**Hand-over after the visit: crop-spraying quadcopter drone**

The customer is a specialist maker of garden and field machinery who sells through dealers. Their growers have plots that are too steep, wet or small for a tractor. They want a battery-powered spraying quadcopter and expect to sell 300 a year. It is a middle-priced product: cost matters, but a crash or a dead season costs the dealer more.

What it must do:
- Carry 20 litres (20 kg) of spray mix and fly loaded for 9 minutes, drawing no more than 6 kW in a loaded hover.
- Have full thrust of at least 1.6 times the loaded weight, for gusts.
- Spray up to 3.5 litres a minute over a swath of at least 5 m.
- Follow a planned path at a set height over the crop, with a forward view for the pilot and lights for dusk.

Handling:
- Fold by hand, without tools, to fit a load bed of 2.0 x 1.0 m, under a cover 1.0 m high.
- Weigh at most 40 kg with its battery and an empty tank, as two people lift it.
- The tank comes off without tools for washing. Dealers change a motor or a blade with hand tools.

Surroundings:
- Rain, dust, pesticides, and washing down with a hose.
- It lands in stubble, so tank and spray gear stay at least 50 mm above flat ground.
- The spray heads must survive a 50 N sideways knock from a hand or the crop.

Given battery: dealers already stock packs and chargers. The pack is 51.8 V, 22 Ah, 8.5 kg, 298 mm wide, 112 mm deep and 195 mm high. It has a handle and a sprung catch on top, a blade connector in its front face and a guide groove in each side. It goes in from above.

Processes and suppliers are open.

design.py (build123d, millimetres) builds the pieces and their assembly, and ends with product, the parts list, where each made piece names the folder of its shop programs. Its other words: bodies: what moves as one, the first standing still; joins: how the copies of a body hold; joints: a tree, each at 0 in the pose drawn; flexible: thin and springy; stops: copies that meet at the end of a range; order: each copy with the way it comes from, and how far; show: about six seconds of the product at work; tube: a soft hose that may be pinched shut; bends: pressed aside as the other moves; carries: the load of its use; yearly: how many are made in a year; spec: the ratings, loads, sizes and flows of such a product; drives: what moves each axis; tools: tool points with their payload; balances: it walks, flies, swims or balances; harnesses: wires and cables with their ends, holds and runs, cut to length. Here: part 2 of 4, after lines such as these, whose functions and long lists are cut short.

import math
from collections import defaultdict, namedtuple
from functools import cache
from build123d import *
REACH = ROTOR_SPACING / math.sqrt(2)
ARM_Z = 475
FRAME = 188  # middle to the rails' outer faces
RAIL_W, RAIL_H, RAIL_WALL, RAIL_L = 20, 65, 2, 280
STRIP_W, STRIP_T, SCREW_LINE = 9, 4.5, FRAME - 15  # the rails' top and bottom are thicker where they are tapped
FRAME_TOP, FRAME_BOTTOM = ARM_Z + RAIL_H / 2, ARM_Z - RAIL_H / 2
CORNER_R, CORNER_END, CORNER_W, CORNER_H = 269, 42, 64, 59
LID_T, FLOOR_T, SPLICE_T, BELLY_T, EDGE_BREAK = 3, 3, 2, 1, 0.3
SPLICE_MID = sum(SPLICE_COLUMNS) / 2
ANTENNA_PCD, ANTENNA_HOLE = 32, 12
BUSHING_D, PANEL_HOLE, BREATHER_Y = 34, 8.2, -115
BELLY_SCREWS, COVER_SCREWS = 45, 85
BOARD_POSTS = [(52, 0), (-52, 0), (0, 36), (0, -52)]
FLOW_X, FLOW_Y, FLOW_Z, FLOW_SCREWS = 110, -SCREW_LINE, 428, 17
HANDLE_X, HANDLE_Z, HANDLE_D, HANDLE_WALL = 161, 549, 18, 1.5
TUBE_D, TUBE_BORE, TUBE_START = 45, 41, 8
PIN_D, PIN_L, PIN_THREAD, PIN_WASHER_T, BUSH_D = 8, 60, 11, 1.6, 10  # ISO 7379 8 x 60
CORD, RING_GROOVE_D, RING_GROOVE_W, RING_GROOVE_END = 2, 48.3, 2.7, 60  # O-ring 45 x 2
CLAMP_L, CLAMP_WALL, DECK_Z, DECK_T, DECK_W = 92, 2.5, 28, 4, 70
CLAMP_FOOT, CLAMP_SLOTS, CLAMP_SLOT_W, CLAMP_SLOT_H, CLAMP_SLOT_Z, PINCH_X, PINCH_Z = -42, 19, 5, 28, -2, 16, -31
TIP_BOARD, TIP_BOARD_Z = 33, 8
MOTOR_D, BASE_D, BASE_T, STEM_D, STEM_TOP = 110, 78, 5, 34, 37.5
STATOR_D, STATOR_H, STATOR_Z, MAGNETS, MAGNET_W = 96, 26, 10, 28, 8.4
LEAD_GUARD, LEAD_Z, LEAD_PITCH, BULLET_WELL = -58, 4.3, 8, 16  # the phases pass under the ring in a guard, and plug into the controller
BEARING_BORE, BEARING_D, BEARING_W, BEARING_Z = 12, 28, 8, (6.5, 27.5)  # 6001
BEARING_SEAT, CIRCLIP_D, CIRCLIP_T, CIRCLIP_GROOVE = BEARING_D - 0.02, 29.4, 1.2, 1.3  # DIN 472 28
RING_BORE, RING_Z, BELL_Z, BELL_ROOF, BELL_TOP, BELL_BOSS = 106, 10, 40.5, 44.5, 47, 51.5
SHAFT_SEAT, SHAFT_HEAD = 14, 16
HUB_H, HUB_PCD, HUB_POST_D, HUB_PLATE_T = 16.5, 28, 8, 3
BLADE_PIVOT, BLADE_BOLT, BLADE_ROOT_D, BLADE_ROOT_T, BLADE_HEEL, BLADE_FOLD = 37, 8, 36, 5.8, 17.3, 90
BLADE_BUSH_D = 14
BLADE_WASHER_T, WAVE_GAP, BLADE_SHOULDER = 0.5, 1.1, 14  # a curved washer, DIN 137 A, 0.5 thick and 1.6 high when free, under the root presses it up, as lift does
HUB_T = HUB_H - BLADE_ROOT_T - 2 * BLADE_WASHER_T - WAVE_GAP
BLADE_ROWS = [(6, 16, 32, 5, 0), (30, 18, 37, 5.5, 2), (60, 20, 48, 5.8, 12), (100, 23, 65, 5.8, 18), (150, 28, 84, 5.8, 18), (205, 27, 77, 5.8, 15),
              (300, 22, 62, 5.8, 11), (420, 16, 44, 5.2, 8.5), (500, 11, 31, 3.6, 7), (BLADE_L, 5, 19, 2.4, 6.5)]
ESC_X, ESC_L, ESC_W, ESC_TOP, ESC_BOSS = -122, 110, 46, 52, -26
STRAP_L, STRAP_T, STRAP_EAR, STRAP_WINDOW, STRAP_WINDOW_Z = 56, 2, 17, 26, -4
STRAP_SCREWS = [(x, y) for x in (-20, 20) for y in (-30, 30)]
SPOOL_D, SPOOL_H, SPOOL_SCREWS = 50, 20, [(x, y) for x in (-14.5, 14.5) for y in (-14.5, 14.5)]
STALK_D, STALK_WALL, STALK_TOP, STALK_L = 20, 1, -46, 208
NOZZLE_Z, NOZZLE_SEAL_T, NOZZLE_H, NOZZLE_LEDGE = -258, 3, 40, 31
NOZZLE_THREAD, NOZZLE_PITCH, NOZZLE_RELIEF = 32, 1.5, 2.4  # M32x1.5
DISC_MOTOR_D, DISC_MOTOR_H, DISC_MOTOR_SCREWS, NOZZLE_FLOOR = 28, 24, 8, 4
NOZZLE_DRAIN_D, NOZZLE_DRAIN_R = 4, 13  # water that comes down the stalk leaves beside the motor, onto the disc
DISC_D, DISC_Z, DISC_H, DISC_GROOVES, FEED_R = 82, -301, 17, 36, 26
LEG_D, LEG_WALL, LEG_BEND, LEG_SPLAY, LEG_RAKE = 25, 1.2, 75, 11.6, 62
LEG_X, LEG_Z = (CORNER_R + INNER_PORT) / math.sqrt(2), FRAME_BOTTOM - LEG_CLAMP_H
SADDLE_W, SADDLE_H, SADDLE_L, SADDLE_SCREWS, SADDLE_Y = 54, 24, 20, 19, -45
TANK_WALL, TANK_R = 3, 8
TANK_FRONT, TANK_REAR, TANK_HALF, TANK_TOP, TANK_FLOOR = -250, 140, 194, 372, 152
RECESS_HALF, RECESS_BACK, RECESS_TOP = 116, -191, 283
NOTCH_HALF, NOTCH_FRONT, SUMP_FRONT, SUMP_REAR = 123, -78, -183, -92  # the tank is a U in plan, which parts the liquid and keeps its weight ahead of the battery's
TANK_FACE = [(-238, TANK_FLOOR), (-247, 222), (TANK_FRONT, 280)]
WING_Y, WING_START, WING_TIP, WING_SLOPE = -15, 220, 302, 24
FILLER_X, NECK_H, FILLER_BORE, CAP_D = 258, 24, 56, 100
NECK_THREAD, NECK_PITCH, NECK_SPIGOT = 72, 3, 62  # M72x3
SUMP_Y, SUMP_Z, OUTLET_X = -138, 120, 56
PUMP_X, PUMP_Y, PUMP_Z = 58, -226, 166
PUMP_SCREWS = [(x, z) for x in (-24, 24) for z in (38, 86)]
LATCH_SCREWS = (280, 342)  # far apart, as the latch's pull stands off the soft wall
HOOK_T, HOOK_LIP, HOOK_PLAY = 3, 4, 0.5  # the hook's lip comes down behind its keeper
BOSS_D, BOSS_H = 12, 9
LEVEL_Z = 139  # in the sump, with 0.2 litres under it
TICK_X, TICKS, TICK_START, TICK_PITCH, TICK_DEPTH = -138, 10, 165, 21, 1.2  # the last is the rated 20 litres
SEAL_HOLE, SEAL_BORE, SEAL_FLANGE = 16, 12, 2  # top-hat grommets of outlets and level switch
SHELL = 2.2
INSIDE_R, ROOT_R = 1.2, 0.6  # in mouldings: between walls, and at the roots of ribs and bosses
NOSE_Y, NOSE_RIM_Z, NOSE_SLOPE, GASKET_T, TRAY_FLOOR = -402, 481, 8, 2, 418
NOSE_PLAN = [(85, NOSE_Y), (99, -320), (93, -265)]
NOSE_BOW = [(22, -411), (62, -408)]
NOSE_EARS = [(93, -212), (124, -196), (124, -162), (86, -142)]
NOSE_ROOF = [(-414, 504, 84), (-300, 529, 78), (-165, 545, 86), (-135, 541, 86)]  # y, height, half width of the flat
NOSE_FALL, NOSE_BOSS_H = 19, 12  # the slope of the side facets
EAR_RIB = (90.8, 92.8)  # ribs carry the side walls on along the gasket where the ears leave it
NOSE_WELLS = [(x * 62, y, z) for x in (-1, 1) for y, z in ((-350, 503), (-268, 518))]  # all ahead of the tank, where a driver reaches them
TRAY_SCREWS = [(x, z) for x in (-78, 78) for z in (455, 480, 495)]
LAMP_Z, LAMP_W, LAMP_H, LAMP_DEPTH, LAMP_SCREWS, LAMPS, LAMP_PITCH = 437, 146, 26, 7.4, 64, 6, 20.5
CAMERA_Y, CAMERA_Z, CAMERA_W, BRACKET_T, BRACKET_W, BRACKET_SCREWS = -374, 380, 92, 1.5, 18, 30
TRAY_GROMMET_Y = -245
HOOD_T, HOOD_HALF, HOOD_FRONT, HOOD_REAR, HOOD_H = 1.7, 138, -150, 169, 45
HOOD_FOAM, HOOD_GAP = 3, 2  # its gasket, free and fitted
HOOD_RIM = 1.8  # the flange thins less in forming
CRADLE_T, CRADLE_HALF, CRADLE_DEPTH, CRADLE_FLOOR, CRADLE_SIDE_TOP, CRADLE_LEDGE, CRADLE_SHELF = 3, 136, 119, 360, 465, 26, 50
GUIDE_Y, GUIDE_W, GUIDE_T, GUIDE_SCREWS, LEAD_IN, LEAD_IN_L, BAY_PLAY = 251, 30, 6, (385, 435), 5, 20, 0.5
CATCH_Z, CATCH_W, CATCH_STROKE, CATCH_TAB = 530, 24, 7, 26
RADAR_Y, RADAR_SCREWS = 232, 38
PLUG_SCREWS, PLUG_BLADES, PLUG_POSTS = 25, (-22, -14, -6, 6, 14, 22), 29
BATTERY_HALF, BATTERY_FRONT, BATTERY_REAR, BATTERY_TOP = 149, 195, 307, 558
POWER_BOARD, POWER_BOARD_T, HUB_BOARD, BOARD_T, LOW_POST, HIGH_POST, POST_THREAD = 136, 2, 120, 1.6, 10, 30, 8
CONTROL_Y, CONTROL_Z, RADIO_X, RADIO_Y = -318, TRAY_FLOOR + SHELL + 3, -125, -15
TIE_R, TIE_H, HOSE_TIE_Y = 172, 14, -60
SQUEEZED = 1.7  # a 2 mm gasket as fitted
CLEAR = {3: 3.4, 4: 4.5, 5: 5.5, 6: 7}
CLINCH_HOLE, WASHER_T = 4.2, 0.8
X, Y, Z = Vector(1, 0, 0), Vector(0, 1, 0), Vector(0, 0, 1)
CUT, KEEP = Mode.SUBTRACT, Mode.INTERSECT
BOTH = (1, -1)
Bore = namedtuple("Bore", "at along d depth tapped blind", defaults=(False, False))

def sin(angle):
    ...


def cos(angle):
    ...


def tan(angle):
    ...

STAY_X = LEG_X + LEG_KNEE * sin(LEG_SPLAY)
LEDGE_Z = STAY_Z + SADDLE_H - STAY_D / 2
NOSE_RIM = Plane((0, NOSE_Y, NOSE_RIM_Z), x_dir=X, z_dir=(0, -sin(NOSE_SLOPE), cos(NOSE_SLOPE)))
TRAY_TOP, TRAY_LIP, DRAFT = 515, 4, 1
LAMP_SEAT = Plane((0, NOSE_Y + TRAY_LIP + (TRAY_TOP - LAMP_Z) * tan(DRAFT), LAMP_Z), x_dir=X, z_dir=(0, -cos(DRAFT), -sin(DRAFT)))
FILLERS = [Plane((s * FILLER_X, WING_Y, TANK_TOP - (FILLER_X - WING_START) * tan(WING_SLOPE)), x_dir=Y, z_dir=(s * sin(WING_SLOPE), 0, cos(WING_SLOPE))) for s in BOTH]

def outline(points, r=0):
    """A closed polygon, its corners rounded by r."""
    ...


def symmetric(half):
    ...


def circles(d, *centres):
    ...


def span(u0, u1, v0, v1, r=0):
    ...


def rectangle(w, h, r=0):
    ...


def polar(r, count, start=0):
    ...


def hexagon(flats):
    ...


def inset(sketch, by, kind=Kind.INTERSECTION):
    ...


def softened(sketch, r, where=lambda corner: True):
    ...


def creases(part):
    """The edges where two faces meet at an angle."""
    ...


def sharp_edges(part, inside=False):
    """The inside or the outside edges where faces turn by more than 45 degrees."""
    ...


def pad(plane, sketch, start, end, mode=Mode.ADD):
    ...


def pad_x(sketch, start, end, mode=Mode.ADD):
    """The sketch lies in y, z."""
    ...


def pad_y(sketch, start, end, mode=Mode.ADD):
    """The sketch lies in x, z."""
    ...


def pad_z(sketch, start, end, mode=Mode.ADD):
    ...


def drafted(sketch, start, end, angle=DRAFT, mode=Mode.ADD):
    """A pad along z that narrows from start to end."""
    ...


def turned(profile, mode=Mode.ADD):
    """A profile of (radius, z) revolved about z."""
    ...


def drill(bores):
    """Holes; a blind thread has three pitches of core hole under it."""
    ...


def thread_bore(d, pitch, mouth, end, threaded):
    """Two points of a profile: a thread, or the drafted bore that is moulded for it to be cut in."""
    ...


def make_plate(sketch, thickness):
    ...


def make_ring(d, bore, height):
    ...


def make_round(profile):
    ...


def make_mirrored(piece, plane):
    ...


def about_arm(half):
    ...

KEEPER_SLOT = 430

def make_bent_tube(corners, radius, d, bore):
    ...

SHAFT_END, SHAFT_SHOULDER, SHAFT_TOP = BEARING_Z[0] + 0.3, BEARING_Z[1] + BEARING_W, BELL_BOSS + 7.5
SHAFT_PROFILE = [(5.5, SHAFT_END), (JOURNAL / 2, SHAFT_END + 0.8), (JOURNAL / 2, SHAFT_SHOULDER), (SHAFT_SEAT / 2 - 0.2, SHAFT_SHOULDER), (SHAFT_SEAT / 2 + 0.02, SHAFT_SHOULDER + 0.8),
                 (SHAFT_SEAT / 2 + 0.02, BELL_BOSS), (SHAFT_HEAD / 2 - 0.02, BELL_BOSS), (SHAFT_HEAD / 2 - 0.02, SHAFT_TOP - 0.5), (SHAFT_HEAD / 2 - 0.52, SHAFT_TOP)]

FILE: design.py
SHAFT_HOLES = [Bore((0, 0, SHAFT_END), Z, 5, 11, True, True)]


def make_motor_shaft():
    with BuildPart() as p:
        turned([(0, SHAFT_END), *SHAFT_PROFILE, (0, SHAFT_TOP)])
        drill(SHAFT_HOLES)
    return p.part


SPACER_D, SPACER_BORE, SPACER_L = 15, 12.2, BEARING_Z[1] - BEARING_Z[0] - BEARING_W


def make_bearing_spacer():
    return make_ring(SPACER_D, SPACER_BORE, SPACER_L)


def make_stator():
    """24 wound teeth on a spoked carrier; the three phases leave toward -x."""
    with BuildPart() as p:
        pad_z(circles(64) - circles(STEM_D + 0.06) - circles(8, *polar(24.5, 12)), 0, STATOR_H)
        turned([(0, 0), (STEM_D / 2 + 0.6, 0), (STEM_D / 2, 0.6), (0, 0.6)], CUT)
        teeth = [Rot(0, 0, 15 * k) for k in range(24)]
        pad_z(Sketch([t * outline(about_arm([(31, 2), (45, 2), (46, 5), (50, 5)])).face() for t in teeth]) & circles(STATOR_D), 0, STATOR_H)
        pad_z(Sketch([t * outline(about_arm([(33, 3.8), (44.5, 5.2)])).face() for t in teeth]), -3, STATOR_H + 3)
        pad_y(outline([(LEAD_GUARD, 0.3 - STATOR_Z), (-40.5, 0.3 - STATOR_Z), (-40.5, -1.7), (LEAD_GUARD, -1.7)]), -12.5, 12.5)
    return p.part


def make_magnet_ring():
    with BuildPart() as p:
        turned([(RING_BORE / 2, RING_Z), (MOTOR_D / 2 - 0.6, RING_Z), (MOTOR_D / 2, RING_Z + 0.6), (MOTOR_D / 2, BELL_Z), (RING_BORE / 2 + 0.5, BELL_Z), (RING_BORE / 2, BELL_Z - 0.5)])
        pad_z(Sketch([Rot(0, 0, 360 * k / MAGNETS) * span(STATOR_D / 2 + 0.6, RING_BORE / 2 + 0.2, -MAGNET_W / 2, MAGNET_W / 2).face() for k in range(MAGNETS)]), STATOR_Z, STATOR_Z + STATOR_H)
    return p.part


def hub_plan():
    with BuildSketch() as s:
        SlotCenterToCenter(2 * BLADE_PIVOT, 24)
        Circle(HUB_PCD / 2 + 6)
        fillet(s.vertices().filter_by(lambda v: 1 < abs(v.X) < 25), 10)
    return s.sketch


HUB_SEAT = BLADE_SHOULDER - (HUB_H + HUB_PLATE_T - HUB_T)
HUB_HOLES = [Bore((s * BLADE_PIVOT, 0, HUB_T - HUB_SEAT), -Z, 6, HUB_T - HUB_SEAT, True) for s in BOTH]


def make_blade_hub():
    with BuildPart() as p:
        pad_z(hub_plan() - circles(SHAFT_HEAD), 0, HUB_T)
        pad_z(circles(HUB_POST_D, *polar(HUB_PCD / 2, 4)), HUB_T, HUB_H)
        pad_z(circles(CLEAR[4], *polar(HUB_PCD / 2, 4)), 0, HUB_H, CUT)
        pad_z(circles(BLADE_BOLT, *polar(BLADE_PIVOT, 2)), HUB_T - HUB_SEAT, HUB_T, CUT)
        drill(HUB_HOLES)
    return p.part


HUB_PLATE_HOLES = [Bore((x, y, HUB_PLATE_T), -Z, BLADE_BOLT, HUB_PLATE_T) for x, y in polar(BLADE_PIVOT, 2)]


def hub_plate_plan():
    return hub_plan() - circles(CLEAR[4], *polar(HUB_PCD / 2, 4)) - circles(14)


def make_hub_plate():
    with BuildPart() as p:
        pad_z(hub_plate_plan(), 0, HUB_PLATE_T)
        drill(HUB_PLATE_HOLES)
    return p.part


def ovality(x):
    return max(0, 1 - x / 180) if x > 30 else 1


def camber(x, chord, f):
    """The mean line's height over the chord, at the fraction f of it."""
    return (1 - ovality(x)) * 0.16 * chord * f * (1 - f)


def aerofoil(x, lead, chord, thickness, pitch):
    """A cambered section, thickest at a quarter of the chord to keep its mass forward, with a 1 mm land at both edges for the mould's parting; it is a full oval at the root."""
    oval, sides = ovality(x), []
    for side in BOTH:
        points = []
        for f in (0, 0.04, 0.14, 0.3, 0.5, 0.7, 0.86, 0.96, 1):
            body = oval * (4 * f * (1 - f)) ** 0.25 + (1 - oval) * 3.08 * math.sqrt(f) * (1 - f) ** 1.5
            u, v = lead - f * chord, camber(x, chord, f) + side * (thickness - 1) * body / 2
            points.append(Vector(x, u * cos(pitch) - v * sin(pitch), u * sin(pitch) + v * cos(pitch) + side / 2))
        sides.append(points)
    top, bottom = sides[0], sides[1][::-1]
    steps = list(range(len(top)))
    return Wire([Edge.make_spline(top, parameters=steps), Edge.make_line(top[-1], bottom[0]), Edge.make_spline(bottom, parameters=steps), Edge.make_line(bottom[-1], top[0])])


@cache
def make_blade_ccw():
    h = BLADE_ROOT_T / 2
    with BuildPart() as p:
        for s in BOTH:
            drafted(circles(BLADE_ROOT_D) & span(-BLADE_HEEL, 20, -20, 20), 0, s * h)
        loft([Face(aerofoil(*row)) for row in BLADE_ROWS])
        pad_z(circles(BLADE_BUSH_D), -h, h, CUT)
    return p.part


def make_blade_bush():
    r, bore, h = BLADE_BUSH_D / 2 + 0.04, BLADE_BOLT / 2 + 0.03, BLADE_ROOT_T / 2 - 0.1
    return make_round([(bore, -h), (r - 0.3, -h), (r, 0.6 - h), (r, h), (bore, h)])


def make_blade_cw():
    return make_mirrored(make_blade_ccw(), Plane.XZ)


def make_controller():
    """A potted motor controller; its leads leave by a boss that stands in the tube."""
    half, w, seat = ESC_L / 2, ESC_W / 2, TUBE_D / 2
    with BuildPart() as p:
        pad_y(outline([(-half, 20), (half, 20), (half, 42), (half - 12, ESC_TOP), (-half + 3, ESC_TOP), (-half, ESC_TOP - 3)]), -w, w)
        for k in range(-3, 4):
            pad_z(span(-half + 8, half, 6 * k - 1.6, 6 * k + 1.6), ESC_TOP - 4, ESC_TOP, CUT)
        for x in (half - 20, half - 12):
            pad_z(Sketch([span(x - 1.5, x + 1.5, s * (w - 2), s * w).face() for s in BOTH]), 26, ESC_TOP, CUT)
        for s in BOTH:
            pad_z(Pos(s * STRAP_SCREWS[0][0], 0) * rectangle(11, 70, 4), STRAP_EAR + 0.5, 27)
        pad_x(circles(TUBE_D), -half, half, CUT)
        pad_z(circles(23, (ESC_BOSS, 0)) & span(ESC_BOSS - 7, ESC_BOSS + 7, -w, w), 1, seat + 1)
        pad_x(Pos(0, DECK_Z + LEAD_Z) * rectangle(3 * LEAD_PITCH + 4, 14, 4), half - BULLET_WELL, half, CUT)
        drill(CONTROLLER_HOLES)
    return p.part


CONTROLLER_HOLES = [Bore((x, y, STRAP_EAR + 0.5), Z, 3, 9.5, True) for x, y in STRAP_SCREWS]

# ---------------------------------------------------------------- nozzles

SPOOL_WAIST, SPOOL_FLANGE = 15, 4
SPOOL_INSIDE = [(STALK_D / 2 + 0.55, -SPOOL_H), (STALK_D / 2 + 0.05, 0.5 - SPOOL_H), (STALK_D / 2 + 0.05, STALK_TOP - CLAMP_FOOT), (8, STALK_TOP - CLAMP_FOOT), (8, 0)]
SPOOL_HOLES = [Bore((x, y, z), way, d, SPOOL_FLANGE) for z, way, d in ((0, -Z, 3.6), (-SPOOL_H, Z, 6.5)) for x, y in SPOOL_SCREWS]  # heads and key pass the lower flange


def make_stalk_mount():
    r, t = SPOOL_D / 2, SPOOL_FLANGE
    with BuildPart() as p:
        turned([(r, 0), (r, -t), (SPOOL_WAIST, -t), (SPOOL_WAIST, t - SPOOL_H), (r, t - SPOOL_H), (r, -SPOOL_H), *SPOOL_INSIDE])
        drill(SPOOL_HOLES)
    return p.part


def make_stalk():
    return make_ring(STALK_D, STALK_D - 2 * STALK_WALL, STALK_L)


NOZZLE_CAP_Z = NOZZLE_Z + 0.85 * NOZZLE_SEAL_T
CAP_SEAT = STALK_TOP - STALK_L - NOZZLE_CAP_Z
NOZZLE_CAP_CONE = [(12, 20), (13, 15), (18, 3), (20, 2), (20, 0)]
NOZZLE_CAP_SPIGOT = [(NOZZLE_THREAD / 2 - 1.2, -10), (NOZZLE_THREAD / 2, -8.8), (NOZZLE_THREAD / 2, -NOZZLE_RELIEF), (14.8, -NOZZLE_RELIEF), (14.8, 0)]
NOZZLE_CAP_INSIDE = [(STALK_D / 2 + 0.55, 20), (STALK_D / 2 + 0.05, 19.5), (STALK_D / 2 + 0.05, CAP_SEAT), (8, CAP_SEAT), (8, -10)]


def make_nozzle_cap():
    return make_round(NOZZLE_CAP_CONE + NOZZLE_CAP_SPIGOT[::-1] + NOZZLE_CAP_INSIDE[::-1])


def make_nozzle_seal():
    return make_ring(44, NOZZLE_THREAD + 0.4, NOZZLE_SEAL_T)


NOZZLE_OUTSIDE = [(19.5, 0), (20, -0.5), (20, -NOZZLE_LEDGE), (31.5, -NOZZLE_LEDGE), (39, 3 - NOZZLE_H), (39, -NOZZLE_H)]
NOZZLE_THREAD_L, NOZZLE_ROOM = 12, 15.1
FIN_GROOVES, FIN_GAP, FIN_ROOT = (-16, -20, -24, -28), 2, 35  # the housing takes the motor's heat to the rotor's wash
NOZZLE_HOLES = [Bore((FEED_R, 0, -NOZZLE_H), Z, 6, NOZZLE_H - NOZZLE_LEDGE, True), *[Bore((0, s * DISC_MOTOR_SCREWS, -NOZZLE_H), Z, CLEAR[3], NOZZLE_FLOOR) for s in BOTH],
                Bore((NOZZLE_DRAIN_R, 0, -NOZZLE_H), Z, NOZZLE_DRAIN_D, NOZZLE_FLOOR)]
SKIRT_POCKETS, SKIRT_POCKET_D, SKIRT_POCKET_H = polar(23.5, 8)[1:], 15, 7  # for lightness


def make_nozzle_housing():
    floor = NOZZLE_FLOOR - NOZZLE_H
    with BuildPart() as p:
        turned([*NOZZLE_OUTSIDE, (4, -NOZZLE_H), (4, floor), (NOZZLE_ROOM, floor), (NOZZLE_ROOM, -NOZZLE_THREAD_L), (NOZZLE_THREAD / 2, -NOZZLE_THREAD_L), (NOZZLE_THREAD / 2, 0)])
        for z in FIN_GROOVES:
            pad_z(circles(44) - circles(FIN_ROOT), z, z + FIN_GAP, CUT)
        pad_z(circles(SKIRT_POCKET_D, *SKIRT_POCKETS), -NOZZLE_H, SKIRT_POCKET_H - NOZZLE_H, CUT)
        drill(NOZZLE_HOLES)
    return p.part


DISC_UNDERSIDE = [(27, 5 - DISC_H), (DISC_D / 2, -5), (DISC_D / 2, 0)]
DISC_WELL_R, DISC_WELL, DISC_GROOVE = 31, 2, 2
COLLAR_D, COLLAR_FLATS, COLLAR_SINK = 7.5, 5, 4  # the flats of the shaft's collar drive the disc, and a nut holds it up against the collar
COLLAR_Z = DISC_Z - DISC_WELL - COLLAR_SINK - (NOZZLE_Z - NOZZLE_H + NOZZLE_FLOOR)


def collar_slot():
    return rectangle(COLLAR_D + 4, COLLAR_FLATS + 0.05, 2)


def make_spray_disc():
    with BuildPart() as p:
        turned([(2.05, 5 - DISC_H), *DISC_UNDERSIDE, (DISC_WELL_R, 0), (DISC_WELL_R, -DISC_WELL), (2.05, -DISC_WELL)])
        pad_z(Sketch([Rot(0, 0, 360 * k / DISC_GROOVES) * span(28, 44, -DISC_GROOVE / 2, DISC_GROOVE / 2).face() for k in range(DISC_GROOVES)]), -DISC_WELL, 0, CUT)
        pad_z(collar_slot(), -DISC_WELL - COLLAR_SINK, 0, CUT)
    return p.part


DISC_MOTOR_HOLES = [Bore((0, s * DISC_MOTOR_SCREWS, 0), Z, 3, 6, True) for s in BOTH]


def make_disc_motor():
    with BuildPart() as p:
        turned([(2.05, -2), (3.95, -2), (3.95, 0), (DISC_MOTOR_D / 2, 0), (DISC_MOTOR_D / 2, DISC_MOTOR_H), (0, DISC_MOTOR_H), (0, 20), (2.05, 20)])
        drill(DISC_MOTOR_HOLES)
    return p.part


def make_disc_motor_shaft():
    with BuildPart() as p:
        pad_z(circles(4), -26, 19.9)
        pad_z(circles(COLLAR_D) & rectangle(COLLAR_D + 1, COLLAR_FLATS), COLLAR_Z, COLLAR_Z + COLLAR_SINK + 2)
    return p.part


def make_check_valve():  # its ball and spring shut the bore when the pump stops
    with BuildPart() as p:
        turned([(0, -9), (3, -9), (3, 0), (4.8, 0), (4.8, 16), (0, 16)])
        pad_z(Rot(0, 0, 30) * hexagon(10), 0, 5)
        pad_z(circles(3.5), -9, 16, CUT)
    return p.part


# ---------------------------------------------------------------- tank and plumbing

def tank_lump(front, plan, less, side=None):
    """Where a front view, a plan and a side view cross, all edges rounded; less is taken off every face."""
    with BuildPart() as p:
        pad_y(inset(outline(front), less), -400, 400)
        pad_z(inset(outline(plan), less), 0, 500, KEEP)
        if side:
            pad_x(inset(outline(side), less), -400, 400, KEEP)
        fillet(p.edges(), TANK_R - less)
    return p.part


@cache
def tank_body(less=0):
    drop = (WING_TIP - WING_START) * tan(WING_SLOPE)
    hull = tank_lump(symmetric([(157, TANK_FLOOR), (TANK_HALF, 222), (TANK_HALF, TANK_TOP)]), symmetric([(172, TANK_FRONT), (TANK_HALF, -205), (TANK_HALF, TANK_REAR)]), less,
                     [*TANK_FACE, (TANK_FRONT, TANK_TOP), (TANK_REAR, TANK_TOP), (TANK_REAR, TANK_FLOOR)])
    wing = tank_lump([(140, TANK_TOP), (WING_START, TANK_TOP), (WING_TIP, TANK_TOP - drop), (226, 196), (140, 196)], [(130, WING_Y - 106), (320, WING_Y - 56), (320, WING_Y + 56), (130, WING_Y + 106)], less)
    ledge = tank_lump([(130, 270), (237, 270), (267, 202), (267, LEDGE_Z), (130, LEDGE_Z)], [(120, WING_Y - 66), (280, WING_Y - 52), (280, WING_Y + 52), (120, WING_Y + 66)], less)
    with BuildPart() as sump:
        pad_y(inset(outline(symmetric([(70, SUMP_Z), (135, TANK_FLOOR + 12), (135, 200)])), less), -400, 400)
        pad_x(inset(outline([(SUMP_FRONT, SUMP_Z), (SUMP_REAR, SUMP_Z), (SUMP_REAR, 200), (SUMP_FRONT, 200)]), less), -200, 200, KEEP)
        fillet(sump.edges(), TANK_R - less)
    with BuildPart() as recess:
        pad_y(span(-RECESS_HALF - less, RECESS_HALF + less, 100, RECESS_TOP + less), TANK_FRONT - 30, RECESS_BACK + less)
        pad_z(span(-NOTCH_HALF - less, NOTCH_HALF + less, NOTCH_FRONT - less, TANK_REAR + 30), 100, TANK_TOP + 30)
        fillet(recess.edges(), 4 + less)
    with BuildPart() as p:
        add(hull)
        add(recess.part, mode=CUT)
        fillet(creases(p.part), 5 - less)
        add([sump.part, wing, ledge, wing.mirror(Plane.YZ), ledge.mirror(Plane.YZ)])
        fillet(creases(p.part), 2 + less)
    return p.part


DRAIN = Plane((0, SUMP_Y, SUMP_Z), x_dir=X, z_dir=-Z)
# No fixing breaks the wet wall: blind threaded bosses, each with its place and its way out, are spin-welded on, as the mould holds no inserts
TANK_BOSSES = [*[((s * PUMP_X + x, RECESS_BACK, PUMP_Z + z), -Y) for s in BOTH for x, z in PUMP_SCREWS],
               *[((s * TANK_HALF, k * SPLICE_MID, z), X * s) for s in BOTH for k in BOTH for z in LATCH_SCREWS],
               *[((s * STAY_X + k * SADDLE_SCREWS, SADDLE_Y, LEDGE_Z), -Z) for s in BOTH for k in BOTH]]
TANK_HOLES = [*[Bore((s * OUTLET_X, SUMP_Y, SUMP_Z), Z, SEAL_HOLE, TANK_WALL + 1) for s in BOTH],
              Bore((0, SUMP_REAR, LEVEL_Z), -Y, SEAL_HOLE, TANK_WALL + 1), *[Bore(f.origin, -f.z_dir, NECK_SPIGOT, TANK_WALL + 1) for f in (*FILLERS, DRAIN)]]


def tick_place(z):
    for (y0, z0), (y1, z1) in zip(TANK_FACE, [*TANK_FACE[1:], (TANK_FRONT, TANK_TOP)]):
        if z < z1:
            return Plane((TICK_X, y0 + (y1 - y0) * (z - z0) / (z1 - z0), z), x_dir=X, z_dir=(0, y1 - y0, z1 - z0)).location


@cache
def tank_skin(less=0):
    with BuildPart() as tick:
        pad_y(rectangle(12 + 2 * less, 5 + 2 * less), -10, TICK_DEPTH + less)
        fillet(tick.edges(), 1 + less)
    with BuildPart() as p:
        add(tank_body(less))
        with Locations(*[tick_place(TICK_START + k * TICK_PITCH) for k in range(TICKS)]):
            add(tick.part, mode=CUT)
    return p.part


def make_tank():
    with BuildPart() as p:
        add(tank_skin())
        add(tank_skin(TANK_WALL), mode=CUT)
        drill(TANK_HOLES)
    return p.part


def make_tank_boss():
    return make_round([(0, 0), (BOSS_D / 2, 0), (BOSS_D / 2, BOSS_H), (2, BOSS_H), (2, 1.5), (0, 1.5)])


NECK_OUTSIDE = [(NECK_THREAD / 2 - 1.5, NECK_H), (NECK_THREAD / 2, NECK_H - 1.5), (NECK_THREAD / 2, 0)]


def make_filler_neck():
    """Spin-welded into the tank."""
    return make_round([*NECK_OUTSIDE, (NECK_SPIGOT / 2 - 0.05, 0), (NECK_SPIGOT / 2 - 0.05, -TANK_WALL), (FILLER_BORE / 2, -TANK_WALL), (FILLER_BORE / 2, NECK_H)])


CAP_H, CAP_WALL, CAP_THREAD, VENT_HOLE = 22, 2.5, (-18, -1.5), 6


def make_filler_cap(threaded=True):
    """Its sealing face is z = 0. A valve in the middle lets air follow the liquid."""
    r = NECK_THREAD / 2
    with BuildPart() as p:
        drafted(outline(polar(CAP_D / 2 + 1, 12, 15), 8), CAP_WALL - CAP_H, CAP_WALL)
        fillet(p.edges().group_by(Axis.Z)[-1], 2.5)
        drafted(outline(polar(CAP_D / 2 + 1 - CAP_WALL, 12, 15), 5.5), CAP_WALL - CAP_H, 0, mode=CUT)
        turned([*thread_bore(NECK_THREAD, NECK_PITCH, *CAP_THREAD, threaded), (r - 2, CAP_THREAD[1]), (r - 2.1, 0), (r + 2.8, 0), (r + 2.6, CAP_THREAD[0])])
        pad_z(circles(VENT_HOLE), 0, CAP_WALL, CUT)
    return p.part


def make_vent_valve():
    # Its lips lie shut until the tank draws air
    r = VENT_HOLE / 2 + 0.15
    return make_round([(1.5, CAP_WALL + 1), (r + 1.5, CAP_WALL + 1), (r + 1.5, CAP_WALL), (r, CAP_WALL), (r, 0), (r + 0.5, 0), (r - 0.5, -2), (1.3, -9), (0.6, -9), (1.5, -2)])


def make_cap_gasket():
    return make_ring(NECK_THREAD - 3.5, 61, GASKET_T)


def make_strainer():
    # Wall and floor are mesh
    r = FILLER_BORE / 2 - 0.3
    return make_round([(0, -40), (r - 6, -40), (r, 0), (30, 0), (30, 1.5), (r - 1, 1.5), (r - 1, 0), (r - 7, -39), (0, -39)])


BOWL_H, BOWL_RIM, BOWL_RIBS = 32, -21, 12
BOWL_THREAD = (BOWL_RIM, CAP_THREAD[1])
BOWL_OUTSIDE = [(41, BOWL_RIM), (40.9, BOWL_RIM + 2), (39, BOWL_RIM + 2), (38.7, 1.5), (37.5, 2.7), (34.5, 2.7), (34, BOWL_H - 1.5), (32.5, BOWL_H), (0, BOWL_H)]


def bowl_room(threaded):
    r = NECK_THREAD / 2
    return [*thread_bore(NECK_THREAD, NECK_PITCH, *BOWL_THREAD, threaded), (r - 2, BOWL_THREAD[1]), (r - 2.1, 0), (31, 0), (30.6, BOWL_H - 3), (0, BOWL_H - 3)]


def make_sump_bowl(threaded=True):
    """Its sealing face is z = 0. It takes the sediment and the last of the mix, and unscrews by hand to drain the tank."""
    with BuildPart() as p:
        turned(BOWL_OUTSIDE + bowl_room(threaded)[::-1])
        drafted(Sketch([Rot(0, 0, 360 * k / BOWL_RIBS) * span(37.5, 40.7, -1.1, 1.1).face() for k in range(BOWL_RIBS)]), BOWL_RIM + 1, BOWL_RIM + 12)
    return p.part


PUMP_BACK, PUMP_PORT, PUMP_INLET, PUMP_OUTLET = RECESS_BACK - BOSS_H - PUMP_Y, 14, 50, 44


def barb(tip, out, d, length):
    """A hose tail that ends at tip."""
    r = d / 2
    add(Plane(tip, z_dir=out) * make_round([(0, 0), (r - 0.2, 0), (r + 0.4, -2.5), (r, -2.5), (r, -length), (0, -length)]))


@cache
def make_pump_left():
    """Head below, motor above, in a cage; the inlet's elbow looks down and the outlet's up."""
    with BuildPart() as p:
        pad_z(rectangle(46, 44, 8), 0, 40)
        chamfer(p.edges().group_by(Axis.Z)[0], 3)
        for z in (60, 71):
            pad_z(circles(44) + span(-28, 28, 0, PUMP_BACK - 1), z, z + 6)
        turned([(0, 62), (18, 62), (18, 78), (14, 83), (0, 83)])
        for s in BOTH:
            pad_y(span(s * 19, s * 29, 32, 92, 3), PUMP_BACK - 3, PUMP_BACK)
            pad_z(span(s * 22, s * 28, -2, PUMP_BACK - 1), 45, 77)
        pad_y(span(-19.5, 19.5, 26, 40), 20, PUMP_BACK)
        pad_x(circles(12, (0, PUMP_PORT)), -PUMP_OUTLET - 6, PUMP_INLET + 6)
        barb((PUMP_INLET, 0, PUMP_PORT - 16), -Z, 7, 16)
        barb((-PUMP_OUTLET, 0, PUMP_PORT + 16), Z, 5.5, 16)
        pad_x(circles(6, (0, PUMP_PORT)), -PUMP_OUTLET - 3, PUMP_INLET + 3, CUT)
        pad_z(circles(5, (PUMP_INLET, 0)), PUMP_PORT - 16, PUMP_PORT, CUT)
        pad_z(circles(4, (-PUMP_OUTLET, 0)), PUMP_PORT, PUMP_PORT + 16, CUT)
        pad_z(circles(6.1), 28, 72, CUT)
        pad_y(circles(CLEAR[4], *PUMP_SCREWS), PUMP_BACK - 3, PUMP_BACK, CUT)
        pad_y(circles(9, *PUMP_SCREWS), -30, PUMP_BACK - 3, CUT)
    return p.part


def make_pump_rotor():
    return make_round([(0, 28.1), (3, 28.1), (3, 41), (19, 41), (19, 59), (3, 59), (3, 71.9), (0, 71.9)])


SEAL_END = TANK_WALL + 2
SPIGOT = [(SEAL_BORE / 2 - 0.5, SEAL_END + 2.5), (SEAL_BORE / 2 + 0.5, SEAL_END), (SEAL_BORE / 2, SEAL_END)]


def make_tank_seal():
    """Into the tank along z; its wall is squeezed from 2.4 to 2."""
    bore, r = SEAL_BORE / 2 - 0.2, SEAL_HOLE / 2 + 0.2
    return make_round([(bore, -SEAL_FLANGE), (r + 2, -SEAL_FLANGE), (r + 2, 0), (r, 0), (r, TANK_WALL + 0.2), (r + 0.6, TANK_WALL + 0.2), (r - 0.7, SEAL_END), (bore, SEAL_END)])


def make_outlet():  # the mesh in the strainer's windows is left off
    r, foot = SPIGOT[0]
    with BuildPart() as p:
        turned([(0, foot + 22), (r, foot + 22), *SPIGOT, (SEAL_BORE / 2, -10), (0, -10)])
        pad_z(Rot(0, 0, 30) * hexagon(17), -8, -SEAL_FLANGE)
        barb((0, 0, -20), -Z, 7, 10)
        pad_z(circles(5), -20, 0, CUT)
        pad_z(circles(8.5), 0, foot + 20, CUT)
        pad_z(rectangle(14, 4.5) + rectangle(4.5, 14), SEAL_END + 0.5, foot + 19, CUT)
    return p.part


def make_hose_clip(hose):
    with BuildPart() as p:
        pad_z(circles(hose + 0.6) + span(0, hose / 2 + 2.5, -1.5, 1.5, 0.5) - circles(hose - 0.4), 1.5, 6.5)
    return p.part


INLET_X, RISER_X, RISER_Y = PUMP_X + PUMP_INLET, PUMP_X - PUMP_OUTLET, TANK_FRONT - 5
SUCTION_BEND = 35
SUCTION_WAY = [(OUTLET_X, SUMP_Y, SUMP_Z - 10), (OUTLET_X, SUMP_Y, 63), (74, -201, 63), (INLET_X, PUMP_Y, 153), (INLET_X, PUMP_Y, PUMP_Z + PUMP_PORT - 6)]
PRESSURE_WAY = [(RISER_X, PUMP_Y, PUMP_Z + PUMP_PORT + 6), (RISER_X, PUMP_Y, 212), (RISER_X, RISER_Y, 266), (RISER_X, RISER_Y, 306),
                (FLOW_X, RISER_Y, 378), (FLOW_X, RISER_Y, FLOW_Z), (FLOW_X, FLOW_Y - 20, FLOW_Z)]


@cache
def make_suction_hose_left():
    return make_bent_tube(SUCTION_WAY, SUCTION_BEND, 10, 7)


@cache
def make_pressure_hose_left():
    return make_bent_tube(PRESSURE_WAY, 26, 8, 5.5)


FLOW_TOP = FRAME_BOTTOM - BELLY_T - FLOW_Z


def make_flow_meter():
    with BuildPart() as p:
        pad_z(circles(26), -10, FLOW_TOP)
        pad_z(rectangle(42, 12, 4) - circles(CLEAR[3], *polar(FLOW_SCREWS, 2)), FLOW_TOP - 3, FLOW_TOP)
        pad_y(circles(13), -34, 24)
        pad_y(circles(7.9), -34, -20, CUT)
        pad_y(circles(4), -30, 24, CUT)
    return p.part


def make_latch():  # base, lever and threaded hook are one solid, shut
    """An over-centre draw latch: x out from the tank's bosses, z from the floor."""
    lip = FRAME - TANK_HALF - BOSS_H - HOOK_PLAY
    throat, top, tip = lip + SPLICE_T + 2 * HOOK_PLAY, KEEPER_SLOT + HOOK_T, KEEPER_SLOT - HOOK_LIP
    hook = [(throat + HOOK_T, top), (lip - HOOK_T, top), (lip - HOOK_T, tip), (lip, tip), (lip, KEEPER_SLOT), (throat, KEEPER_SLOT)]
    with BuildPart() as p:
        pad_x(span(-9, 9, LATCH_SCREWS[0] - 8, 362, 3) - circles(CLEAR[4], *[(0, z) for z in LATCH_SCREWS]), 0, 2)
        pad_y(outline([(1, 350), (12, 350), (14, 372), (10, 404), (1, 404)]), -8, 8)
        pad_y(outline([(3, 400), (7, 400), (7, 407), *hook, (3, 405)]), -5, 5)
    return p.part


def make_tank_buffer():
    h = FRAME_BOTTOM - BELLY_T - TANK_TOP
    return make_round([(0, 6), (2, 6), (2, 0), (6, 0), (6, 18 - h), (8, 18 - h), (8, -h), (0, -h)])


def make_level_sensor():
    return make_round([(0, 24), (SPIGOT[0][0], 24), *SPIGOT, (SEAL_BORE / 2, -SEAL_FLANGE), (11, -SEAL_FLANGE), (11, -6), (5, -6), (5, -10), (0, -10)])


# ---------------------------------------------------------------- covers, lamps, boards

def above_rim(height, mode):
    pad(NOSE_RIM, span(-200, 200, -50, 400), height, 150, mode)


@cache
def nose_cover_body(less):
    """The cover's facets, drawn in by less."""
    crease = [Vector(w, y, z) for y, z, w in NOSE_ROOF]
    plan = softened(outline(symmetric(NOSE_BOW + NOSE_PLAN + NOSE_EARS)), 5, lambda v: abs(v.Y - NOSE_EARS[0][1]) < 1)
    with BuildPart() as p:
        drafted(inset(plan, less), NOSE_RIM_Z - 2, 550)
        for a, b in zip(crease, crease[1:]):
            for s in (1, 0, -1):
                start, finish = (Vector(s * q.X, q.Y, q.Z) for q in (a, b))
                split(bisect_by=Plane(start, z_dir=Vector(1, 0, -s * tan(NOSE_FALL)).cross(finish - start)).offset(-less), keep=Keep.BOTTOM)
    return p.part

def make_nose_cover():
    """Skin and room grow from one body, so that the wall stays even round every edge."""
    facets = nose_cover_body(SHELL + INSIDE_R)
    with BuildPart() as room:
        add(facets)
        drafted(span(-130, 130, -FRAME - 3 - INSIDE_R, -FRAME - 1 + INSIDE_R), 550, NOSE_RIM_Z - 3, 0.5, CUT)  # a rib closes on the tray's rear wall
        for s in BOTH:
            drafted(span(s * (EAR_RIB[0] - INSIDE_R), s * (EAR_RIB[1] + INSIDE_R), NOSE_EARS[0][1] - 10, -FRAME - 2), 550, NOSE_RIM_Z - 3, 0.5, CUT)
        offset(amount=INSIDE_R)
    with BuildPart() as p:
        add(facets)
        offset(amount=SHELL + INSIDE_R)
        add(room.part, mode=CUT)
        above_rim(0, KEEP)
        for x, y, z in NOSE_WELLS:
            drafted(circles(6.8, (x, y)), z + NOSE_BOSS_H + 2, z)
        fillet(sharp_edges(p.part, inside=True), ROOT_R)
        for x, y, z in NOSE_WELLS:
            drafted(circles(2.4, (x, y)), z, z + NOSE_BOSS_H, 0.6, CUT)
    return p.part


def tray_plan(less, rear):
    """The rim's outline drawn in by less, and cut off at y = rear."""
    long = inset(outline(symmetric(NOSE_BOW * (not less) + NOSE_PLAN + [(NOSE_PLAN[-1][0], -100)])), less) & span(-200, 200, -500, rear)
    return softened(long, max(5, 12 - less) if less else 5, lambda v: v.Y < -250)


@cache
def tray_room():
    with BuildPart() as p:
        drafted(tray_plan(TRAY_LIP + SHELL, -FRAME - SHELL), TRAY_TOP, TRAY_FLOOR + SHELL)
        fillet(sharp_edges(p.part).filter_by(lambda e: e.center().Z < TRAY_TOP - 1), 2)
    return p.part


TRAY_REAR_HOLES = [Bore((0, -FRAME, ARM_Z), -Y, BUSHING_D - 4, 5), *[Bore((x, -FRAME, z), -Y, CLEAR[4], 5) for x, z in TRAY_SCREWS]]
TRAY_LAMP_HOLES = [Bore(tuple(LAMP_SEAT.from_local_coords((x, 0, 0))), -LAMP_SEAT.z_dir, d, SHELL + 0.5) for x, d in ((LAMP_SCREWS, CLEAR[3]), (-LAMP_SCREWS, CLEAR[3]), (0, 12))]


def well_mouth(top):
    return 8.5 + 2 * (top - TRAY_FLOOR) * tan(DRAFT)


def make_nose_tray(drilled=True):
    with BuildPart() as lip:
        pad_z(tray_plan(0, -FRAME), TRAY_FLOOR, TRAY_TOP)
        above_rim(-SQUEEZED - SHELL, KEEP)
    with BuildPart() as p:
        drafted(tray_plan(TRAY_LIP, -FRAME + 15), TRAY_TOP, TRAY_FLOOR)
        fillet(p.edges().group_by(Axis.Z)[0], 4)
        pad_z(span(-200, 200, -FRAME, 0), TRAY_FLOOR, TRAY_TOP, CUT)
        add(lip.part)
        above_rim(-SQUEEZED, CUT)
        fillet(sharp_edges(p.part, inside=True), INSIDE_R)
        add(tray_room(), mode=CUT)
        for x, y, z in NOSE_WELLS:
            mouth = well_mouth(z)
            drafted(circles(mouth + 3.6, (x, y)), TRAY_FLOOR, z)
            drafted(circles(mouth, (x, y)), TRAY_FLOOR, z - SHELL, mode=CUT)
            pad_z(circles(3.2, (x, y)), z - SHELL, z, CUT)
        fillet(sharp_edges(p.part, inside=True), ROOT_R)
        pad_z(circles(CLEAR[3], *[(s * BRACKET_SCREWS, CAMERA_Y) for s in BOTH]) + circles(18, (0, TRAY_GROMMET_Y)), TRAY_FLOOR, TRAY_FLOOR + SHELL, CUT)
        drill(TRAY_REAR_HOLES + TRAY_LAMP_HOLES * drilled)
    return p.part


def make_nose_gasket():
    rim = outline(symmetric([(x, (y - NOSE_Y) / cos(NOSE_SLOPE)) for x, y in NOSE_BOW + NOSE_PLAN + [(NOSE_PLAN[-1][0], -FRAME - 0.4)]]))
    return make_plate(softened(rim, 5) - softened(inset(rim, 7), 2), GASKET_T)


DECK_SCREW_PLACES = [q for s in BOTH for k in BOTH for q in ((s * SCREW_LINE, k * COVER_SCREWS), (k * COVER_SCREWS, s * SCREW_LINE))]
HOOD_SCREW_PLACES = [(s * (HOOD_HALF - 8), y) for s in BOTH for y in (-125, 10, 145)]
HOOD_HOLES = [Bore((x, y, HOOD_RIM), -Z, 4, HOOD_RIM) for x, y in HOOD_SCREW_PLACES]


@cache
def hood_hump(less=0):
    with BuildPart() as p:
        drafted(inset(outline(symmetric([(52, -134), (120, -100), (120, 138), (100, 158)])), less), 0, HOOD_H + 5, 8)
        pad_y(inset(outline(symmetric([(84, HOOD_H), (140, HOOD_H - 30), (140, -20)])), less), -200, 200, KEEP)
        pad_x(inset(outline([(-200, -20), (-200, HOOD_H - 30), (-105, HOOD_H + 2), (0, HOOD_H + 2), (200, HOOD_H - 16), (200, -20)]), less), -200, 200, KEEP)
        fillet(p.edges().filter_by(lambda e: e.center().Z > 1), 5 - less)
        with BuildPart(mode=CUT) as scoop:
            drafted(inset(outline(symmetric([(92, -175), (56, -82)])), -1.4 * less), HOOD_H + 4, HOOD_H - 9 - less, 45)
            fillet(scoop.edges().filter_by(lambda e: e.center().Z < HOOD_H), 5 + less)
        fillet([e for e in creases(p.part) if e.center().Z > 1], 4 - less)
    return p.part


def hatch():
    return outline(symmetric([(50, -130), (116, -98), (116, 136), (98, 154)]), 6)


def make_cover_gasket():
    return make_plate(span(-HOOD_HALF, HOOD_HALF, HOOD_FRONT, HOOD_REAR, 2) - hatch() - circles(7.2, *HOOD_SCREW_PLACES), HOOD_FOAM)


def deck_outline():
    edge, end = FRAME - 2, RAIL_L / 2 + 5  # it laps the corner lids
    corner = [(edge, end), (173, end), (end, 173), (end, edge)]
    return outline(symmetric([(x, -y) for x, y in reversed(corner)] + corner), 2)


def deck_holes():
    return circles(CLEAR[3], *DECK_SCREW_PLACES) + circles(CLINCH_HOLE, *HOOD_SCREW_PLACES)


def make_deck_plate():
    with BuildPart() as p:
        pad_z(deck_outline() - hatch(), 0, BELLY_T)
        chamfer(sharp_edges(p.part), EDGE_BREAK)
        pad_z(deck_holes(), 0, BELLY_T, CUT)
    return p.part


def make_clinch_nut():
    return make_round([(1.5, -0.9), (2.1, -0.9), (2.1, 0), (3.15, 0), (3.15, 1.5), (1.5, 1.5)])


def make_centre_cover():
    with BuildPart() as p:
        pad_z(span(-HOOD_HALF, HOOD_HALF, HOOD_FRONT, HOOD_REAR), 0, HOOD_RIM)
        add(hood_hump())
        add(hood_hump(HOOD_T), mode=CUT)
        drill(HOOD_HOLES)
    return p.part


def make_lamp_lens():
    with BuildPart() as p:
        drafted(rectangle(LAMP_W, LAMP_H, 6), 0, LAMP_DEPTH, 2)
        fillet(p.edges().group_by(Axis.Z)[-1], INSIDE_R + 2)
        drafted(circles(15, *[((k - (LAMPS - 1) / 2) * LAMP_PITCH, 0) for k in range(LAMPS)]), LAMP_DEPTH, LAMP_DEPTH + 0.8, 60)
        drafted(rectangle(LAMP_W - 4, LAMP_H - 4, 4), 0, LAMP_DEPTH - 2, 2, CUT)
        fillet(sharp_edges(p.part, inside=True), INSIDE_R)
        drafted(circles(7, *polar(LAMP_SCREWS, 2)), LAMP_DEPTH - 2, 0)
        fillet(sharp_edges(p.part, inside=True), ROOT_R)
        drafted(circles(CLEAR[3] + 0.2, *polar(LAMP_SCREWS, 2)), LAMP_DEPTH, 0, mode=CUT)
    return p.part


def make_lamp_gasket():
    """It lies round the board, and is squeezed to the board's thickness."""
    return make_plate(rectangle(LAMP_W + 1, LAMP_H + 1, 6) - rectangle(LAMP_W - 6.6, LAMP_H - 6.6, 2), GASKET_T)


def make_lamp_board():
    return make_plate(rectangle(LAMP_W - 7, LAMP_H - 7, 2) - circles(3.2, *polar(LAMP_SCREWS, 2)), BOARD_T)


def make_tip_lamp_board():
    return make_plate(outline(polar(TIP_BOARD / 2, 8, 22.5)), BOARD_T)


def make_power_board():
    return make_plate(outline(polar(POWER_BOARD / 2 / cos(22.5), 8, 22.5)) - circles(3.2, *BOARD_POSTS), POWER_BOARD_T)


def make_hub_board():
    return make_plate(rectangle(HUB_BOARD, HUB_BOARD, 4) - circles(3.2, *BOARD_POSTS), BOARD_T)


def make_damping_pad():
    return make_plate(rectangle(60, 80, 5), CONTROL_Z - TRAY_FLOOR - SHELL)


BRACKET_DROP = TRAY_FLOOR - CAMERA_Z


def make_camera_bracket():
    w, t = CAMERA_W / 2, BRACKET_T
    with BuildPart() as p:
        pad_y((span(-w - t, w + t, -80, 0, 2 * t) - span(-w, w, -90, -t, t)) & span(-60, 60, -BRACKET_DROP - 6, 0), -BRACKET_W / 2, BRACKET_W / 2)
        pad_x(circles(CLEAR[3], (0, -BRACKET_DROP)), -60, 60, CUT)
        pad_z(circles(CLEAR[3], *polar(BRACKET_SCREWS, 2)), -t, 0, CUT)
    return p.part


# ---------------------------------------------------------------- bought units

CAMERA_HOLES = [Bore((s * CAMERA_W / 2, 0, 0), X * -s, 3, 6, True) for s in BOTH]


def make_camera():
    with BuildPart() as p:
        pad_y(rectangle(CAMERA_W, 28, 11), -12, 12)
        pad_y(circles(17, *polar(31, 2)), -12, -10, CUT)
        pad_y(circles(9, *polar(31, 2)), -11.5, -10)
        pad_y(circles(17), -20, -12)
        pad_y(circles(11), -20, -18.5, CUT)
        drill(CAMERA_HOLES)
    return p.part


def make_flight_controller():
    with BuildPart() as p:
        pad_z(rectangle(68, 90, 5), 0, 24)
        for k in range(-5, 6):
            pad_z(span(5.5 * k - 1.7, 5.5 * k + 1.7, -45, 15), 18, 24, CUT)
        pad_y(circles(6.3, (22, 12), (-22, 12)), 45, 51)
    return p.part


def make_radio():
    with BuildPart() as p:
        pad_z(rectangle(44, 60, 4), 0, 16)
        for k in range(-3, 4):
            pad_z(span(5 * k - 1.5, 5 * k + 1.5, -6, 14), 13, 16, CUT)
        pad_z(circles(6.3, (12, 22), (-12, 22)), 16, 22)
    return p.part


def make_radar():
    with BuildPart() as p:
        drafted(rectangle(64, 56, 8), 0, -18, 4)
        pad_z(rectangle(86, 14, 4) - circles(CLEAR[3], *polar(RADAR_SCREWS, 2)), -3, 0)
    return p.part


def make_antenna(d, height):
    with BuildPart() as p:
        turned([(0, 0), (20, 0), (20, 3), (11.5, 3), (11.5, 13), (d / 2, 15), (d / 2, height - 1), (d / 2 - 1, height), (0, height)])
        pad_z(circles(CLEAR[3], *polar(ANTENNA_PCD / 2, 3)), 0, 3, CUT)
    return p.part


SOCKET_THREADS = [Bore((s * PLUG_SCREWS, 0, 0), Y, 4, 10, True) for s in BOTH]


def make_battery_socket():
    with BuildPart() as p:
        pad_y(rectangle(64, 36, 3), 0, 28)
        for x in PLUG_BLADES:
            pad_z(span(x - 1, x + 1, 10, 24), 18, 34)
        for s in BOTH:  # posts that centre the pack, and stop a reversed one short of the blades
            pad_y(Pos(s * PLUG_POSTS, 0) * outline(symmetric([(2.5, 14), (2.5, 36), (1.2, 42)])), 10, 24)
        drill(SOCKET_THREADS)
    return p.part


def make_battery():
    """From the middle of its underside."""
    base = CRADLE_FLOOR + CRADLE_T
    h, d, waist = BATTERY_TOP - base, (BATTERY_REAR - BATTERY_FRONT) / 2, CRADLE_SIDE_TOP + 3 - base
    groove, plug = CRADLE_HALF - CRADLE_T - GUIDE_T - BAY_PLAY, ARM_Z + 18.5 - base
    w = GUIDE_W / 2 + BAY_PLAY
    with BuildPart() as p:
        pad_y(outline(symmetric([(131 - LEAD_IN, 0), (131, LEAD_IN_L), (131, waist), (BATTERY_HALF, waist), (BATTERY_HALF, h - 22), (132, h)])), -d, d)
        pad_z(outline(symmetric([(BATTERY_HALF - 10, -d), (BATTERY_HALF, 10 - d), (BATTERY_HALF, d - 10), (BATTERY_HALF - 10, d)])), 0, h, KEEP)
        pad_x(outline(symmetric([(d - LEAD_IN, 0), (d, LEAD_IN_L), (d, h - 20), (d - 16, h)])), -160, 160, KEEP)
        pad_z(rectangle(320, 140) - rectangle(2 * BATTERY_HALF - 3, 2 * d - 3, 14), h - 54, h - 52.5, CUT)
        pad_y(outline(symmetric([(46, h - 20), (58, h)])), -d, -12, CUT)
        pad_z(span(-CATCH_W / 2 - 0.2, CATCH_W / 2 + 0.2, -d, 7 + CATCH_STROKE - d), CATCH_Z - 14 - base, h, CUT)
        pad_y(circles(7, *[(s * 133, h - 38) for s in BOTH]) - circles(5, *[(s * 133, h - 38) for s in BOTH]), -d, 1.5 - d, CUT)
        pad_y(outline(symmetric([(54, h + 2), (54, h + 10), (100, h + 2), (102, h - 2)])), -10, 14)
        pad_z(rectangle(100, 60, 8), h - 22, h - 6, CUT)
        pad_y(outline(symmetric([(34 + LEAD_IN, 0), (34, LEAD_IN_L), (34, plug)])), -d, 26 - d, CUT)
        pad_x(outline([(-d, 0), (26 + LEAD_IN - d, 0), (26 - d, LEAD_IN_L), (-d, LEAD_IN_L)]), -34, 34, CUT)
        for x in PLUG_BLADES:
            pad_z(span(x - 1.03, x + 1.03, 5 - d, 21 - d), plug, plug + 18, CUT)
        pad_z(rectangle(2 * CRADLE_SHELF + 20, 2 * d), 0, 4.5, CUT)
        for s in BOTH:
            pad_x(outline(symmetric([(w + LEAD_IN, 0), (w, LEAD_IN_L), (w, waist)])), s * groove, s * 140, CUT)
            pad_y(outline([(s * (groove - LEAD_IN), 0), (s * groove, 0), (s * groove, LEAD_IN_L)]), -w, w, CUT)
            pad_z(span(s * (PLUG_POSTS - 3.1), s * (PLUG_POSTS + 3.1), 5 - d, 21 - d), plug, plug + 25, CUT)
    return p.part


def make_battery_catch():
    """A sprung slide in the pack, from its front face: the hand on the handle draws the hook out of the cradle's window."""
    top, tip = BATTERY_TOP - CATCH_Z, FRAME - 1 - BATTERY_FRONT
    with BuildPart() as p:
        pad_x(outline([(7, top - 15), (7, -13), (-1, -13), (tip, -2), (tip, -0.3), (1, -0.3), (1, top - 15)]), -CATCH_W / 2, CATCH_W / 2)
        pad_x(outline([(1, top - 19.9), (38, top - 19.9), (38, top - 1), (32, top - 1), (30, top - 10), (4, top - 10), (1, top - 13)]), -20, 20)
        for y in (10, 16, 22):
            pad_z(span(-17, 17, y, y + 2.5), top - 11.2, top - 10, CUT)
    return p.part


def make_screw(kind, d, length):
    head, height = {"ISO7380": (1.9 * d, 0.55 * d), "ISO4762": (1.5 * d + 1, d), "TAPPING": (5.5, 2.4)}[kind]
    crown = [(head / 2, 0.9 * height), (0.45 * head, height)] if kind == "ISO4762" else [(head / 2, 0.15 * height), (0.45 * head, 0.4 * height), (0.36 * head, 0.72 * height), (0.22 * head, height)]
    with BuildPart() as p:
        turned([(0, -length), (0.38 * d, -length), (d / 2, 0.12 * d - length), (d / 2, 0), (head / 2, 0), *crown, (0, height)])
        pad_z(hexagon((0.8 if kind == "ISO4762" else 0.62) * d), 0.45 * height, height, CUT)
    return p.part


def make_set_screw(d, length):
    with BuildPart() as p:
        turned([(0, -length), (0.38 * d, -length), (d / 2, 0.12 * d - length), (d / 2, 0), (0, 0)])
        pad_z(hexagon(d / 2), -d / 2, 0, CUT)
    return p.part


def make_lock_nut(d):
    flats, body, height = {3: (5.5, 2.4, 4), 4: (7, 3.2, 5), 6: (10, 5.2, 7)}[d]
    with BuildPart() as p:
        pad_z(hexagon(flats), 0, body)
        pad_z(circles(0.88 * flats), body, height)
        pad_z(circles(d), 0, height, CUT)
    return p.part


def make_shoulder_screw(shoulder, thread, head, height):
    with BuildPart() as p:
        turned([(0, -shoulder - thread), (3, -shoulder - thread), (3, -shoulder), (3.88, -shoulder), (3.98, 0.3 - shoulder), (3.98, 0), (head / 2, 0), (head / 2, height - 1.5), (head / 2 - 2, height), (0, height)])
        pad_z(hexagon(4), 1, height, CUT)
    return p.part


def make_hinge_bush():
    return make_round([(4.02, -1), (7.5, -1), (7.5, 0), (BUSH_D / 2, 0), (BUSH_D / 2, 8.5), (4.02, 8.5)])


def make_o_ring():
    with BuildPart() as p:
        Torus((TUBE_D + CORD) / 2, CORD / 2)
    return p.part


def make_bearing_ring(d, bore):  # balls and seals go with the outer ring
    with BuildPart() as p:
        pad_z(circles(d) - circles(bore), 0, BEARING_W)
        chamfer(p.edges().filter_by(GeomType.CIRCLE), 0.3)
    return p.part


def make_circlip():
    return make_plate(circles(CIRCLIP_D) - circles(24.6, (0.6, 0)) - span(0, 20, -3, 3), CIRCLIP_T)


def make_standoff(length, stud):
    with BuildPart() as p:
        pad_z(hexagon(5.5), 0, length)
        pad_z(circles(3), 0, POST_THREAD, CUT)
        pad_z(circles(3), length, length + POST_THREAD) if stud else pad_z(circles(3), length - POST_THREAD, length, CUT)
    return p.part


def make_panel_fitting(height):
    with BuildPart() as p:
        pad_z(hexagon(12), 0, 3)
        pad_z(circles(8), -9, height)
    return p.part


def make_grommet(hole, panel, bore):
    r, b = hole / 2, bore / 2
    return make_round([(b, -1), (b + 1, -2), (r, -2), (r + 1.2, -0.5), (r + 1.2, 0), (r, 0), (r, panel), (r + 2, panel), (r + 2, panel + 2), (b + 1, panel + 2), (b, panel + 1)])


def make_bushing():
    r, bead = BUSHING_D / 2, -RAIL_WALL - 0.3
    return make_round([(r - 1, 1.5), (r + 2, 1.5), (r + 2, 0), (r, 0), (r, bead), (r + 0.8, bead), (r, bead - 3), (r, -RAIL_W), (r - 2, -RAIL_W), (r - 2, 0.5)])


def make_tie_mount():
    with BuildPart() as p:
        pad_z(rectangle(20, 20, 2), 0, 2)
        pad_y(span(-6, 6, 2, TIE_H) - span(-3, 3, TIE_H - 5, TIE_H - 2), -4, 4)
    return p.part


def make_handle_plug():
    r = HANDLE_D / 2
    return make_round([(0, -10), (r - HANDLE_WALL, -10), (r - HANDLE_WALL + 0.25, -8), (r - HANDLE_WALL + 0.25, 0), (r + 1, 0), (r + 0.5, 1.5), (r - 4, 3), (0, 3.5)])


# ---------------------------------------------------------------- where each copy goes, in the order of assembly

PLACES, BODIES = defaultdict(list), defaultdict(list, frame=[])
JOINS, JOINTS, STOPS, DRIVES, BENDS, LIPS = [], [], [], [], [], {}
HOME = Location()
BLADE_RANGE = {"CW": [-117, 119], "CCW": [-119, 117]}  # until the neck meets a post of the hub
Arm = namedtuple("Arm", "name heading rear hand spin phase")  # neighbours turn opposite ways, so that their torques cancel; phase: how the rotor stands, from square to its arm
ARMS = [Arm("front left", -45, False, "left", "CW", 3), Arm("front right", -135, False, "right", "CCW", 2), Arm("rear right", 135, True, "right", "CW", -2), Arm("rear left", 45, True, "left", "CCW", 4)]
SIDES = {1: "left", -1: "right"}


def point(place, *local):
    return [round(v, 3) for v in (place * Pos(*local)).position]


def way(place, local):
    return [round(v, 6) for v in (place * Pos(Vector(local).normalized())).position - place.position]


def facing(at, out, x_dir=None):
    return Plane(at, x_dir=x_dir, z_dir=out).location


def corner_place(arm):
    return Pos(0, 0, ARM_Z) * Rot(0, 0, arm.heading) * Pos(CORNER_R, 0, 0)


def tip_place(arm):
    return corner_place(arm) * Pos(REACH - CORNER_R, 0, 0)


def loop_place(s):
    return Pos(s * LEG_X, 0, LEG_Z) * Rot(0, 0, 90 - 90 * s) * Rot(0, -LEG_SPLAY, 0)


def join(a, b, how):
    JOINS.append([a, b, how])


class Bench:
    """A list of assembly steps; places and ways are given in the frame `at`."""

    def __init__(self, at=HOME, body="frame", steps=None):
        self.at, self.body, self.steps = at, body, [] if steps is None else steps

    def on(self, at, body=None):
        return Bench(at, body or self.body, self.steps)

    def copy(self, piece, place=HOME, body=None):
        PLACES[piece].append(self.at * place)
        BODIES[body or self.body].append(name := f"{piece}-{len(PLACES[piece])}")
        return name

    def step(self, names, side, travel, **more):
        self.steps.append({"put": names, "from": way(self.at, side), "travel": travel, **more})
        return names

    def put(self, piece, place=HOME, side=Z, travel=30, body=None):
        return self.step([self.copy(piece, place, body)], side, travel)[0]

    def several(self, piece, points, out, travel=30, body=None):
        return self.step([self.copy(piece, facing(q, out), body) for q in points], out, travel)

    def flexed(self, piece, place, how="threaded"):
        self.steps.append({"put": [name := self.copy(piece, place)], "in_place": how})
        return name

    def group(self, name, bench, side=Z, travel=40, path=None):
        move = {"path": path} if path else {"from": way(bench.at, side), "travel": travel}
        self.steps += [{"group": name, "steps": bench.steps}, {"put": ["@" + name], **move}]
